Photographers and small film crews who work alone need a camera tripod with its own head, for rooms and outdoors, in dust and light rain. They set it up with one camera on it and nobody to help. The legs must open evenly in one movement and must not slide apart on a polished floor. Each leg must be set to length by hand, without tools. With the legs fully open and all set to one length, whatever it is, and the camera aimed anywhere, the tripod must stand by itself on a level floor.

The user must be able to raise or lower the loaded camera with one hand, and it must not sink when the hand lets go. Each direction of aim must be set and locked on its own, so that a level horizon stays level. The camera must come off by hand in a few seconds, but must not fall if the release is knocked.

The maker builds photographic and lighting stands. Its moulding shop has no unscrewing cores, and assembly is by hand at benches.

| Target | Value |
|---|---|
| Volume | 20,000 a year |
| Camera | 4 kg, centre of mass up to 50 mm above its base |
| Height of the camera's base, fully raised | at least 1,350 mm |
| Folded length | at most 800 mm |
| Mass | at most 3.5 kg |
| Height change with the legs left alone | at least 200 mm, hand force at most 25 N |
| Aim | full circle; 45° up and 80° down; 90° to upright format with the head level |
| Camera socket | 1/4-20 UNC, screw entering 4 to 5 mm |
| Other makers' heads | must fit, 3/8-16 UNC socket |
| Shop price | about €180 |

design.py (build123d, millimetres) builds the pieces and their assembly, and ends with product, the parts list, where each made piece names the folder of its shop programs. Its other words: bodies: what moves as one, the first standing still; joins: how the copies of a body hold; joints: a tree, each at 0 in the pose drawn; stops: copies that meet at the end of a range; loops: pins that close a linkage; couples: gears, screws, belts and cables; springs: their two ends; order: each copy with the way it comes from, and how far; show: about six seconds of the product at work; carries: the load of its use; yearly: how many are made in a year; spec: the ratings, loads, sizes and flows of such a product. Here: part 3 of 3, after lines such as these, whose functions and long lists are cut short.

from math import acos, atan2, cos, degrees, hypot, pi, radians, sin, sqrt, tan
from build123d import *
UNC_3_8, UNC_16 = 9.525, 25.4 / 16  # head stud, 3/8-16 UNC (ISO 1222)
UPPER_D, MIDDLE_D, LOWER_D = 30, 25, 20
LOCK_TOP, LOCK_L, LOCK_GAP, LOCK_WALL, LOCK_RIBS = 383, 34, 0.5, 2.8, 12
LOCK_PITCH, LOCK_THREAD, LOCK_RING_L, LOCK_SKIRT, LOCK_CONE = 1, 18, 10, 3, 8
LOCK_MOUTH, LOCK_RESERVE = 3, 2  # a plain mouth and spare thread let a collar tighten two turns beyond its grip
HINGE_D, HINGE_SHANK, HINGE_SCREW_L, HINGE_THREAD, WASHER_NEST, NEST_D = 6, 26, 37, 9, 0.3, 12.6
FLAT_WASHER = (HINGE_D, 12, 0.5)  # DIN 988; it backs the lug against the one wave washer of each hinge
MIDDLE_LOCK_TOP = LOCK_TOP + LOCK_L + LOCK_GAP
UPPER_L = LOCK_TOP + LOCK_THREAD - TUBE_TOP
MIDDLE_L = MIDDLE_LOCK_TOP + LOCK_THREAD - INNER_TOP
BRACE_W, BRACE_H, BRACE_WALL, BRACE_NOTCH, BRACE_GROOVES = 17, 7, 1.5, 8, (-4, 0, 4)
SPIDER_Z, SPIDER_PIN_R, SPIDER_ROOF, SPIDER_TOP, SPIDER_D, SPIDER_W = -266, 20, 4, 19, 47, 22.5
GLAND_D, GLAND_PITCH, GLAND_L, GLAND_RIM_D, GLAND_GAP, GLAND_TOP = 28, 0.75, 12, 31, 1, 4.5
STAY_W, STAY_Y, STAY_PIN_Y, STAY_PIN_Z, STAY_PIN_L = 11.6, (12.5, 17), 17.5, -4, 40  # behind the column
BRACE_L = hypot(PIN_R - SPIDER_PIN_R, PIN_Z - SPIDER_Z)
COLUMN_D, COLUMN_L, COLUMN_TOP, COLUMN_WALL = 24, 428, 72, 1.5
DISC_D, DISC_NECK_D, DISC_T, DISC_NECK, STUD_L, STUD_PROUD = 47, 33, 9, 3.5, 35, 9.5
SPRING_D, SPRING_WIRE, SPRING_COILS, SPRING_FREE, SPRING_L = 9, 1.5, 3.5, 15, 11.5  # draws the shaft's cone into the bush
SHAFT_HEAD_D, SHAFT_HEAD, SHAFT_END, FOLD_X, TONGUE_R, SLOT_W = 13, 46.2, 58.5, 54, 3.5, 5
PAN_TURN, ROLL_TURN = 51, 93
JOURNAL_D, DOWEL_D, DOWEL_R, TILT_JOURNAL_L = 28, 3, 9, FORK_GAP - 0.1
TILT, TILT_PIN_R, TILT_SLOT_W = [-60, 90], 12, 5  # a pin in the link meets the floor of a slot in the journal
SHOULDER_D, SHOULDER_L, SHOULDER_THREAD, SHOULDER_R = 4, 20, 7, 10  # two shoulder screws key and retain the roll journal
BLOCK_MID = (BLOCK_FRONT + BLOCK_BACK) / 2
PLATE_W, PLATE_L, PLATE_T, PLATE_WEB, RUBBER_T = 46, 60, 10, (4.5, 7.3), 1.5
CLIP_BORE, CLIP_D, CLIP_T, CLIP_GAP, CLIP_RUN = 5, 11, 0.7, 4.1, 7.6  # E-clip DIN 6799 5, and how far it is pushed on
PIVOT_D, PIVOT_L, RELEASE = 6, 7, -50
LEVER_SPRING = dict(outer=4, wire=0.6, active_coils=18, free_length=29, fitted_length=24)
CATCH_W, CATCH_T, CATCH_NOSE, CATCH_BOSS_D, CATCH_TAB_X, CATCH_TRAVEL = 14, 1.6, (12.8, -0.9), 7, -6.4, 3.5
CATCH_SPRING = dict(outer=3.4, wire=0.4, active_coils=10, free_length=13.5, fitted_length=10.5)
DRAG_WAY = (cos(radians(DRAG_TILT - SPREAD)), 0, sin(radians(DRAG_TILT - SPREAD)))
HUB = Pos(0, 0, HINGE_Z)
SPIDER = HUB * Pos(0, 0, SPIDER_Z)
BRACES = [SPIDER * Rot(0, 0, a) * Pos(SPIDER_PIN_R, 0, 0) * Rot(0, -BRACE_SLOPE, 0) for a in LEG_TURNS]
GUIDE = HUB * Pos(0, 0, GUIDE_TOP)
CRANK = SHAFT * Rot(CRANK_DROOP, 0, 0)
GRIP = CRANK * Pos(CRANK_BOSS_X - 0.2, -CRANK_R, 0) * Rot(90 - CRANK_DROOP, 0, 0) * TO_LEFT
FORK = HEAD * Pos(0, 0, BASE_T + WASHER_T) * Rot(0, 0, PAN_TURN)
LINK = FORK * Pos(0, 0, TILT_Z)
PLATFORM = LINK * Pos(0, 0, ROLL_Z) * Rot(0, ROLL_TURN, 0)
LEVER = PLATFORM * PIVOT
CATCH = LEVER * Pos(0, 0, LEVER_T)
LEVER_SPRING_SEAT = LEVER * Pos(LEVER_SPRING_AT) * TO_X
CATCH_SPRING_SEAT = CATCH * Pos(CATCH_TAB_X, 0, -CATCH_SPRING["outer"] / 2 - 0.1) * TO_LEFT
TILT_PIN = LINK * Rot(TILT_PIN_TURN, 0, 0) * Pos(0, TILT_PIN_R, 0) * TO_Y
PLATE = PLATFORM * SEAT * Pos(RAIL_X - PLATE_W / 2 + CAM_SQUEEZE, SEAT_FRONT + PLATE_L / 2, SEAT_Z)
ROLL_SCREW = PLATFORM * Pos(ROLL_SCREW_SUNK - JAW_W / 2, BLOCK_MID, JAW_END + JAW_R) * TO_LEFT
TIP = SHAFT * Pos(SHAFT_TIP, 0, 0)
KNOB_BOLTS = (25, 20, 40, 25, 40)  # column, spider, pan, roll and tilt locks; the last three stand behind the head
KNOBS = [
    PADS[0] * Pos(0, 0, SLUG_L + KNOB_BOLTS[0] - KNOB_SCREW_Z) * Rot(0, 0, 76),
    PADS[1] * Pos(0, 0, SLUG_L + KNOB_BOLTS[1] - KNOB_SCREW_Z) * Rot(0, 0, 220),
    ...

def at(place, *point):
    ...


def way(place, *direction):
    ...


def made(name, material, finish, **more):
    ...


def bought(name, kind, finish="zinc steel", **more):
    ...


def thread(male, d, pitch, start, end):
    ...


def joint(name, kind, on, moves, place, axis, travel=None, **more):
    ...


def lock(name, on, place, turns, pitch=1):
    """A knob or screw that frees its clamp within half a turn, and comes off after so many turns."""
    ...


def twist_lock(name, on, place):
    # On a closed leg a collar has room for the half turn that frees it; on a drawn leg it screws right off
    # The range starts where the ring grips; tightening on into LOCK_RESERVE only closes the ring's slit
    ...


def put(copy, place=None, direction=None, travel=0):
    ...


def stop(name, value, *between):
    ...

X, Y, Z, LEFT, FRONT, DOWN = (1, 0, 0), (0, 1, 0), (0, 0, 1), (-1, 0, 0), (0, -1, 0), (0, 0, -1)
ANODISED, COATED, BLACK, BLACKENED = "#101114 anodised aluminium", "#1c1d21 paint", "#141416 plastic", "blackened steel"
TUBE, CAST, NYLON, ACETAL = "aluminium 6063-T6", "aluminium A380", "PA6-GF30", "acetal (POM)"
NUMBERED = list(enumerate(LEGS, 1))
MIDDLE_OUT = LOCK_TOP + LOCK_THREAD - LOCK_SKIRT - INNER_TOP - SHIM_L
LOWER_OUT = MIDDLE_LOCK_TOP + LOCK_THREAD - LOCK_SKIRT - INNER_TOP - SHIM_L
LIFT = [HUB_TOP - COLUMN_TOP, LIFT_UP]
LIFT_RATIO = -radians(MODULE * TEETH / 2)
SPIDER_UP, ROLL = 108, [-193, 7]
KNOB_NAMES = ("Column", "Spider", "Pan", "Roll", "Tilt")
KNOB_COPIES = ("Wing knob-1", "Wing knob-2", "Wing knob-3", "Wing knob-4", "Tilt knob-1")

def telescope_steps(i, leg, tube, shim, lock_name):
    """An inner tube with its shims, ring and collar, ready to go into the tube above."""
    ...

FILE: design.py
def leg_steps(i, leg):
    return [
        {"group": f"leg {i}", "steps": [
            put(f"Upper tube-{i}"), put(f"Brace collar-{i}", leg, Z, 310), put(f"Collar screw-{i}", leg, Y, 25), put(f"Collar nut-{i}", leg, FRONT, 10),
            put(f"Leg lug-{i}", leg, Z, 25),
            {"group": f"middle {i}", "steps": telescope_steps(i, leg, "Middle", "Middle", "Upper")}, put(f"@middle {i}", leg, DOWN, 380),
            {"group": f"lower {i}", "steps": telescope_steps(i, leg, "Lower", "Lower", "Lower")}, put(f"@lower {i}", leg, DOWN, 410),
            put(f"Foot shell-{i}", leg, DOWN, 25), put(f"Foot pad-{i}", leg, DOWN, 10)]},
        # The flat washer goes in first and backs the lug; the wave washer is then pushed up its lead-in
        put(f"@leg {i}", leg, X, 40), put(f"Flat hinge washer-{i}", leg, X, 20), put(f"Hinge washer-{i}", leg, X, 20),
        put(f"Hinge screw-{i}", leg, Y, 40), put(f"Drag screw-{i}", leg, DRAG_WAY, 12),
        {"put": [f"Brace-{i}"], "path": [way(BRACES[i - 1], 1, 0, 0), way(BRACES[i - 1], 0, 0, -30)]},
        put(f"Spider rivet-{i}", leg, Y, 25), put(f"Brace rivet-{i}", leg, Y, 20)]


def on_legs(name, value):
    return {f"{name} {i}": value for i, _ in NUMBERED}


def knob_steps(k):
    name = KNOB_NAMES[k - 1]
    return [{"group": f"{name} knob", "steps": [put(f"{name} lock bolt-1"), put(KNOB_COPIES[k - 1], KNOBS[k - 1], Z, 20)]}, put(f"@{name} knob", KNOBS[k - 1], Z, 40)]


product = {
    "name": "Braced camera tripod with crank column and three-way head",
    "yearly": 20000,
    "pieces": {
        **made("Hub", CAST, COATED), **made("Leg lug", CAST, "aluminium"),
        **made("Hinge screw", "cold-heading steel C10C", "zinc steel", threads=thread(True, 5, 0.8, -HINGE_SCREW_L, HINGE_THREAD - HINGE_SCREW_L)),
        **made("Upper tube", TUBE, ANODISED, threads=thread(True, UPPER_D, LOCK_PITCH, -UPPER_L, LOCK_THREAD - UPPER_L)),
        **made("Middle tube", TUBE, ANODISED, threads=thread(True, MIDDLE_D, LOCK_PITCH, -MIDDLE_L, LOCK_THREAD - MIDDLE_L)),
        **made("Lower tube", TUBE, ANODISED),
        **made("Middle shim", ACETAL, "white plastic"), **made("Lower shim", ACETAL, "white plastic"),
        **made("Upper lock collar", NYLON, BLACK, threads=thread(False, UPPER_D, LOCK_PITCH, -LOCK_MOUTH, -LOCK_THREAD - LOCK_RESERVE)),
        **made("Lower lock collar", NYLON, BLACK, threads=thread(False, MIDDLE_D, LOCK_PITCH, -LOCK_MOUTH, -LOCK_THREAD - LOCK_RESERVE)),
        **made("Upper clamp ring", ACETAL, "white plastic"), **made("Lower clamp ring", ACETAL, "white plastic"),
        **made("Foot shell", "ABS", "#08080a plastic"), **made("Foot pad", "rubber EPDM", "black rubber"),
        **made("Brace collar", NYLON, BLACK), **made("Brace", TUBE, ANODISED), **made("Spider", NYLON, BLACK),
        **made("Guide tube", TUBE, ANODISED, threads=thread(False, GLAND_D, GLAND_PITCH, 0, -GLAND_L - 1.5)),
        **made("Guide hanger", "zinc", COATED, threads=thread(True, GLAND_D, GLAND_PITCH, -GLAND_L, -1)),
        **made("Friction ring", ACETAL, "white plastic"), **made("End cap", NYLON, BLACK),
        **made("Column", TUBE, ANODISED), **made("Rack", NYLON, BLACK), **made("Column stop", NYLON, BLACK), **made("Column disc", CAST, COATED),
        **made("Pinion", "zinc", "zinc"), **made("Crank shaft", "free-cutting steel 11SMnPb30", BLACKENED), **made("Shaft bush", ACETAL, BLACK),
        **made("Brake spring", "spring steel", "zinc steel"),
        **made("Crank arm", "zinc", "chrome"), **made("Grip", "PA6", BLACK), **made("Grip pin", "cold-heading steel C10C", "zinc steel"),

        **made("Pressure pad", NYLON, BLACK), **made("Wing knob", NYLON, BLACK), **made("Tilt knob", NYLON, BLACK),
        **made("Pan base", "zinc", COATED), **made("Pan washer", "stainless steel 304", "stainless steel"), **made("Fork", CAST, COATED),
        **made("Tilt journal", "aluminium 6061-T6", ANODISED), **made("Journal washer", "PET", BLACK), **made("Link", CAST, COATED),
        **made("Roll journal", "aluminium 6061-T6", ANODISED), **made("Platform", CAST, COATED),
        **made("Release lever", "zinc", COATED), **made("Safety catch", "zinc", COATED), **made("Button", NYLON, BLACK),
        **made("Lever spring", "stainless steel 304", "stainless steel"), **made("Catch spring", "stainless steel 304", "stainless steel"),
        **made("Camera plate", NYLON, BLACK), **made("Plate pad", "rubber EPDM", "black rubber"), **made("Camera screw", "cold-heading steel C10C", "zinc steel"),
        # Locking patches and nylon tips aren't drawn, and wave washers are drawn flat
        **bought("Hinge washer", "DIN137 M6"), **bought("Drag screw", "ISO4762 M4x8 with nylon tip and locking patch"),
        **bought("Flat hinge washer", "DIN988 {}x{}x{} shim washer".format(*FLAT_WASHER), "stainless steel", material="stainless steel 304", grams=0.33),
        **bought("Collar screw", "ISO7380 M3x18", BLACKENED), **bought("Collar nut", "ISO10511 M3", BLACKENED),
        **bought("Spider rivet", f"RIVET 3x{SPIDER_W}", BLACKENED), **bought("Brace rivet", f"RIVET 3x{BRACE_W}", BLACKENED),
        **bought("Spider nut", "ISO4032 M6"), **bought("Stop screw", "ISO7380 M10x16"),
        **bought("Head stud", "threaded stud 3/8-16 UNC x 35 with locking patch", material="steel C45", grams=16, threads=thread(True, UNC_3_8, UNC_16, 0, STUD_L)),
        **bought("Clip", f"DIN6799 {CLIP_BORE}", BLACKENED), **bought("Crank pin", "ISO2338 3x12"), **bought("Dowel", f"ISO2338 {DOWEL_D}x12"), **bought("Stop pin", "ISO2338 4x8"),
        **bought("Hanger pin", f"ISO2338 4x{STAY_PIN_L}"), **bought("Knob washer", "ISO7089 M6", BLACKENED),
        **bought("Journal screw", f"shoulder screw {SHOULDER_D} x {SHOULDER_L}, M3, with locking patch", BLACKENED, material="steel C45", grams=3,
                 threads=thread(True, 3, 0.5, 0, -SHOULDER_THREAD)),
        **bought("Stop ring", "DIN7993 A30 round-wire snap ring", BLACKENED, material="spring steel", grams=2.2),
        **bought("Brake washer", "DIN9021 M3 washer", material="mild steel S235", grams=0.35), **bought("Brake screw", "ISO7380 M3x6 with locking patch"),
        **{f"{name} lock bolt": {"bought": f"ISO4017 M6x{length}", "finish": BLACKENED} for name, length in zip(KNOB_NAMES, KNOB_BOLTS)},
        **bought("Retaining washer", "large washer 5.3 x 25 x 1.5", BLACKENED, material="mild steel S235", grams=5.5),
        **bought("Retaining screw", "ISO7380 M5x8 with locking patch", BLACKENED), **bought("Cheek screw", "ISO10642 M5x16", BLACKENED),
        **bought("Roll pinch screw", "ISO4762 M5x16 with locking patch"),
        **bought("Lever sleeve", f"spacer sleeve 4.2 x {PIVOT_D} x {PIVOT_L}", "brass", material="brass C360", grams=0.9),
        **bought("Lever washer", "DIN9021 M4 washer", material="mild steel S235", grams=0.8), **bought("Lever screw", "ISO7380 M4x16 with locking patch"),
        **bought("Thumb screw", "knurled thumb screw M3 x 4, head 10 x 4", BLACKENED, material="mild steel S235", grams=2.5, threads=thread(True, 3, 0.5, 0, -4)),
        **bought("Button washer", "DIN9021 M4 washer", material="mild steel S235", grams=0.8), **bought("Button screw", "ISO7380 M4x10"),
    },
    # Slip washers, pressure pads, the rack and the roll journal float a little in the bodies that list them
    # The head screws off its stud, and the drag and collar screws can be reset with a key; they stand as fixed
    "bodies": {
        "hub": ["Hub-1", "Guide hanger-1", "Hanger pin-1", "Friction ring-1"],
        **{name: copies for i, _ in NUMBERED for name, copies in {
            f"leg {i}": [f"{n}-{i}" for n in ("Leg lug", "Drag screw", "Upper tube", "Upper clamp ring", "Brace collar", "Collar screw", "Collar nut")],
            f"middle {i}": [f"Middle tube-{i}", f"Lower clamp ring-{i}", f"Middle shim-{2 * i - 1}", f"Middle shim-{2 * i}"],
            f"lower {i}": [f"Lower tube-{i}", f"Foot shell-{i}", f"Foot pad-{i}", f"Lower shim-{2 * i - 1}", f"Lower shim-{2 * i}"],
            f"upper lock {i}": [f"Upper lock collar-{i}"], f"lower lock {i}": [f"Lower lock collar-{i}"],
            f"brace {i}": [f"Brace-{i}", f"Brace rivet-{i}"]}.items()},
        "guide": ["Guide tube-1", "Stop ring-1", "End cap-1"],
        "spider": ["Spider-1", "Spider nut-1", "Pressure pad-2", "Spider rivet-1", "Spider rivet-2", "Spider rivet-3"],
        "column": ["Column-1", "Rack-1", "Stop pin-1", "Column stop-1", "Stop screw-1", "Column disc-1", "Head stud-1", "Pan base-1", "Pan washer-1", "Retaining washer-1", "Retaining screw-1"],
        "shaft": ["Crank shaft-1", "Pinion-1", "Brake washer-1", "Brake screw-1", "Crank pin-1"], "arm": ["Crank arm-1", "Grip pin-1"], "grip": ["Grip-1"],
        **{f"{name.lower()} lock": [f"{name} lock bolt-1", knob] for name, knob in zip(KNOB_NAMES, KNOB_COPIES)},
        "fork": ["Fork-1", "Tilt journal-1", "Cheek screw-1", "Cheek screw-2", "Dowel-1"],
        "link": ["Link-1", "Stop pin-2", "Roll journal-1", "Journal screw-1", "Journal screw-2", "Knob washer-1", "Knob washer-2", *[f"Journal washer-{i}" for i in (1, 2, 3)]],
        "platform": ["Platform-1", "Lever sleeve-1", "Lever screw-1", "Lever washer-1"], "roll drag": ["Roll pinch screw-1"],
        "lever": ["Release lever-1"], "catch": ["Safety catch-1", "Thumb screw-1", "Button-1", "Button washer-1", "Button screw-1"],
        "plate": ["Camera plate-1", "Plate pad-1"], "camera screw": ["Camera screw-1", "Clip-1"],
    },
    "joins": [
        *[[f"{a}-{i}", f"{b}-{i}", how] for i, _ in NUMBERED for a, b, how in (
            ("Leg lug", "Upper tube", "glue"), ("Brace collar", "Upper tube", "clamp"), ("Foot shell", "Lower tube", "glue"), ("Foot pad", "Foot shell", "glue"))],
        *[[knob, f"{name} lock bolt-1", "overmould"] for name, knob in zip(KNOB_NAMES, KNOB_COPIES)],
        *[[f"Journal washer-{i}", "Link-1", "glue"] for i in (1, 2, 3)],
        *[[f"Hinge screw-{i}", "Hub-1", "glue"] for i, _ in NUMBERED],  # anaerobic threadlocker, put into the tapped ear so that the shank stays dry
        ["Hanger pin-1", "Hub-1", "press"], ["Hanger pin-1", "Guide hanger-1", "press"], ["Stop ring-1", "Guide tube-1", "snap"], ["Stop pin-2", "Link-1", "press"],
        ["End cap-1", "Guide tube-1", "glue"], ["Stop pin-1", "Column-1", "press"], ["Crank pin-1", "Crank shaft-1", "press"], ["Dowel-1", "Fork-1", "press"],
        ["Grip pin-1", "Crank arm-1", "press"], ["Clip-1", "Camera screw-1", "snap"], ["Plate pad-1", "Camera plate-1", "glue"],
    ],
    # Split rings and slit clamps are drawn shut, and don't spring open as their screws are slackened
    "joints": [
        # Twisting the guide tube sets the column's drag; after 15 turns it would come off the hanger
        joint("guide", "screw", "hub", "guide", GUIDE, DOWN, [0, 180], pitch=GLAND_PITCH, after={"spider lock": 180}),
        joint("spider", "slide", "hub", "spider", SPIDER, Z, [0, SPIDER_UP], holds_by=["Pressure pad-2", "Guide tube-1"], after={"spider lock": 180}, lifted=True),
        lock("spider lock", "spider", KNOBS[1], 7),
        # Legs and braces have no range of their own: the loops swing them as the spider slides
        *[j for i, leg in NUMBERED for j in (
            joint(f"leg {i}", "hinge", "hub", f"leg {i}", leg, Y),
            joint(f"brace {i}", "hinge", "spider", f"brace {i}", BRACES[i - 1], Y),
            twist_lock(f"upper lock {i}", f"leg {i}", leg * Pos(0, 0, -LOCK_TOP)),
            joint(f"middle {i}", "slide", f"leg {i}", f"middle {i}", leg * Pos(0, 0, -LOCK_TOP), DOWN, [0, MIDDLE_OUT],
                  holds_by=[f"Upper clamp ring-{i}", f"Middle tube-{i}"], after={f"upper lock {i}": 180}, lifted=True),
            twist_lock(f"lower lock {i}", f"middle {i}", leg * Pos(0, 0, -MIDDLE_LOCK_TOP)),
            joint(f"lower {i}", "slide", f"middle {i}", f"lower {i}", leg * Pos(0, 0, -MIDDLE_LOCK_TOP), DOWN, [0, LOWER_OUT],
                  holds_by=[f"Lower clamp ring-{i}", f"Lower tube-{i}"], after={f"lower lock {i}": 180}, lifted=True))],
        lock("column lock", "hub", KNOBS[0], 14),
        joint("crank", "hinge", "hub", "shaft", CRANK, X, [LIFT[1] / LIFT_RATIO, LIFT[0] / LIFT_RATIO], after={"unfold": 180, "column lock": 180},
              holds_by=["Crank shaft-1", "Shaft bush-1"]),
        joint("unfold", "hinge", "shaft", "arm", CRANK * Pos(FOLD_X, 0, 0), Z, [0, 180], holds_by="hand"),
        joint("grip", "hinge", "arm", "grip", GRIP, Z, after={"unfold": 180}),
        joint("column", "slide", "hub", "column", HUB, Z, LIFT, holds_by=["Pressure pad-1", "Column-1"]),
        joint("pan", "hinge", "column", "fork", FORK, Z, holds_by=["Fork-1", "Pan base-1"], after={"pan lock": 180}),
        lock("pan lock", "fork", KNOBS[2], 9),
        joint("tilt", "hinge", "fork", "link", LINK, X, TILT, holds_by=["Link-1", "Tilt journal-1"], after={"tilt lock": 180}),
        lock("tilt lock", "link", KNOBS[4], 13),
        joint("roll", "hinge", "link", "platform", PLATFORM * Pos(0, BLOCK_MID, 0), Y, ROLL, holds_by=["Platform-1", "Roll journal-1"], after={"roll lock": 180}),
        lock("roll lock", "link", KNOBS[3], 12),
        lock("roll drag", "platform", ROLL_SCREW, 33, 0.8),  # preset with a key; off its thread after 11 turns, then lifted out of its seat
        # The lever shuts where its cam grips the plate; with no plate its spring takes it on to SHUT, where its lug meets the platform
        joint("catch", "slide", "lever", "catch", CATCH, LEFT, [0, CATCH_TRAVEL]),
        joint("release", "hinge", "platform", "lever", LEVER, Z, [RELEASE, 0], after={"catch": CATCH_TRAVEL}),
        joint("plate", "slide", "platform", "plate", PLATE, Y, [0, 65], comes_out=True, holds_by=["Safety catch-1", "Camera plate-1"], after={"catch": CATCH_TRAVEL, "release": RELEASE}),
        joint("camera screw", "hinge", "plate", "camera screw", PLATE * Pos(0, 0, PLATE_WEB[0]), Z),
    ],
    "loops": [{"between": [f"brace {i}", f"leg {i}"], "at": at(BRACES[i - 1], BRACE_L, 0, 0), "axis": way(leg, *Y)} for i, leg in NUMBERED],
    "couples": [{"follows": "column", "drive": "crank", "ratio": LIFT_RATIO, "between": ["Rack-1", "Pinion-1"]}],
    "springs": [
        {"copy": "Brake spring-1", "from": ["hub", at(TIP, SPRING_L, 0, 0)], "to": ["shaft", at(TIP)]},
        {"copy": "Lever spring-1", "from": ["platform", at(LEVER_SPRING_SEAT, 0, 0, LEVER_SPRING["fitted_length"])], "to": ["lever", at(LEVER_SPRING_SEAT)]},
        {"copy": "Catch spring-1", "from": ["lever", at(CATCH_SPRING_SEAT, 0, 0, CATCH_SPRING["fitted_length"])], "to": ["catch", at(CATCH_SPRING_SEAT)]},
    ],
    "stops": [
        *[s for i, _ in NUMBERED for s in (
            stop(f"middle {i}", 0, f"Lower lock collar-{i}", f"Upper lock collar-{i}"), stop(f"middle {i}", MIDDLE_OUT, f"Middle shim-{2 * i}", f"Upper clamp ring-{i}"),
            stop(f"lower {i}", 0, f"Foot shell-{i}", f"Lower lock collar-{i}"), stop(f"lower {i}", LOWER_OUT, f"Lower shim-{2 * i}", f"Lower clamp ring-{i}"))],
        stop("column", LIFT[0], "Column disc-1", "Hub-1"), stop("column", LIFT[1], "Stop pin-1", "Hub-1"),
        stop("spider", 0, "Spider-1", "Stop ring-1"), *[stop("tilt", end, "Stop pin-2", "Tilt journal-1") for end in TILT],
        *[stop("catch", end, "Safety catch-1", "Release lever-1") for end in (0, CATCH_TRAVEL)],
        stop("release", 0, "Release lever-1", "Camera plate-1"), stop("release", RELEASE, "Release lever-1", "Platform-1"), stop("plate", 0, "Camera plate-1", "Platform-1"),
    ],
    # Threaded pieces are screwed in, knobs moulded over their bolts and rivets headed in place; all are given as straight moves
    "order": [
        put("Hub-1"),
        {"group": "column", "steps": [put("Column-1"), put("Stop pin-1", HUB, FRONT, 10), put("Head stud-1", HUB, Z, 25), put("Rack-1", HUB, Z, COLUMN_L + 5)]},
        put("@column", HUB, DOWN, 110), put("Column disc-1", HUB, Z, 20),
        {"put": ["Pinion-1"], "path": [[0, 2.5, 0], [0, 0, -50]]},
        put("Shaft bush-1", HUB, X, 12), put("Crank shaft-1", HUB, X, 70),
        put("Pressure pad-1", HUB, FRONT, 25), *knob_steps(1),
        put("Guide hanger-1", HUB, DOWN, 370), put("Hanger pin-1", HUB, LEFT, 45),
        put("Friction ring-1", HUB, DOWN, 250), put("Column stop-1", HUB, DOWN, 10), put("Stop screw-1", HUB, DOWN, 20),
        put("Guide tube-1", HUB, DOWN, 270),
        # The brake spring waits until the guide tube has been twisted to set the column's drag
        put("Brake spring-1", HUB, LEFT, 20), put("Brake washer-1", HUB, LEFT, 10), put("Brake screw-1", HUB, LEFT, 15),
        {"group": "spider", "steps": [put("Spider-1"), put("Spider nut-1", HUB, DOWN, 20)]}, put("@spider", HUB, DOWN, 160),
        put("Stop ring-1", HUB, DOWN, 125), put("End cap-1", HUB, DOWN, 10), put("Pressure pad-2", HUB, FRONT, 25), *knob_steps(2),
        *[step for i, leg in NUMBERED for step in leg_steps(i, leg)],
        {"group": "crank", "steps": [put("Crank arm-1"), put("Grip-1", GRIP, Z, 5), put("Grip pin-1", GRIP, Z, 35)]},
        put("@crank", HUB, X, 50), put("Crank pin-1", CRANK, Z, 15),
        put("Pan base-1", HUB, Z, 12), put("Pan washer-1", HUB, Z, 20), put("Fork-1", HUB, Z, 20),
        put("Retaining washer-1", HUB, Z, 70), put("Retaining screw-1", HUB, Z, 70), *knob_steps(3),
        {"group": "link", "steps": [
            put("Link-1"), put("Journal washer-1", LINK, LEFT, 5), put("Journal washer-2", LINK, X, 5), put("Journal washer-3", LINK, FRONT, 5),
            put("Tilt journal-1", LINK, X, 50), put("Stop pin-2", TILT_PIN, Z, 10), put("Knob washer-2", KNOBS[4], Z, 5), *knob_steps(5)]},
        # Tipped against its stop pin, the link turns the journal until its hole shows under the dowel's
        put("@link", HUB, Z, 45), put("Cheek screw-1", LINK, LEFT, 20), put("Dowel-1", LINK, X, 15), put("Cheek screw-2", LINK, X, 20),
        {"group": "platform", "steps": [put("Platform-1"), put("Roll journal-1", LINK, FRONT, 40), put("Roll pinch screw-1", PLATFORM, LEFT, 30)]},
        put("@platform", LINK, FRONT, 60), put("Journal screw-1", LINK, Y, 30), put("Journal screw-2", LINK, Y, 30), put("Knob washer-1", LINK, Y, 5), *knob_steps(4),
        {"group": "plate", "steps": [
            put("Camera plate-1"), put("Camera screw-1", PLATE, DOWN, 20), {"put": ["Clip-1"], "path": [way(PLATE, 0, -CLIP_RUN, 0), way(PLATE, 0, 0, 15)]}]},
        put("@plate", PLATE, Y, 65), put("Lever spring-1", LEVER, LEFT, 30),
        {"group": "lever", "steps": [
            put("Release lever-1"), put("Catch spring-1", LEVER, Z, 5), put("Safety catch-1", LEVER, Z, 8), put("Thumb screw-1", LEVER, Z, 10),
            put("Button-1", LEVER, DOWN, 5), put("Button washer-1", LEVER, DOWN, 5), put("Button screw-1", LEVER, DOWN, 12)]},
        put("@lever", LEVER, Z, 15), put("Lever sleeve-1", LEVER, Z, 10), put("Lever washer-1", LEVER, Z, 5), put("Lever screw-1", LEVER, Z, 20),
        put("Plate pad-1", PLATE, Z, 10),
    ],
    "show": [
        {"move": {**on_legs("upper lock", 180), **on_legs("lower lock", 180), "column lock": 180, "unfold": 180}, "seconds": 0.6},
        {"move": {**on_legs("middle", 150), **on_legs("lower", 150)}, "seconds": 1.2},
        {"move": {**on_legs("upper lock", 0), **on_legs("lower lock", 0), "tilt lock": 180, "pan lock": 180, "roll lock": 180}, "seconds": 0.4},
        {"move": {"crank": -1440, "roll": -ROLL_TURN}, "seconds": 2.2},
        {"move": {"column lock": 0, "roll lock": 0, "pan": -120, "tilt": 30}, "seconds": 1},
        {"move": {"pan": 0, "tilt": -20}, "seconds": 1},
    ],
    "carries": [{"on": ["Plate pad-1"], "newtons": 40}],
    "spec": {"grams": 3090, "mates": [["Camera screw-1", "1/4-20"]],
             "work": [{"drive": "crank", "by": "hand", "out": "column", "travel": 250, "newtons": 40}],
             "loads": [{"joint": "crank", "newton_metres": 2.6}, {"on": "Camera screw-1", "newtons": 40, "way": DOWN, "at": at(PLATE, 0, 0, 60)}]},
}
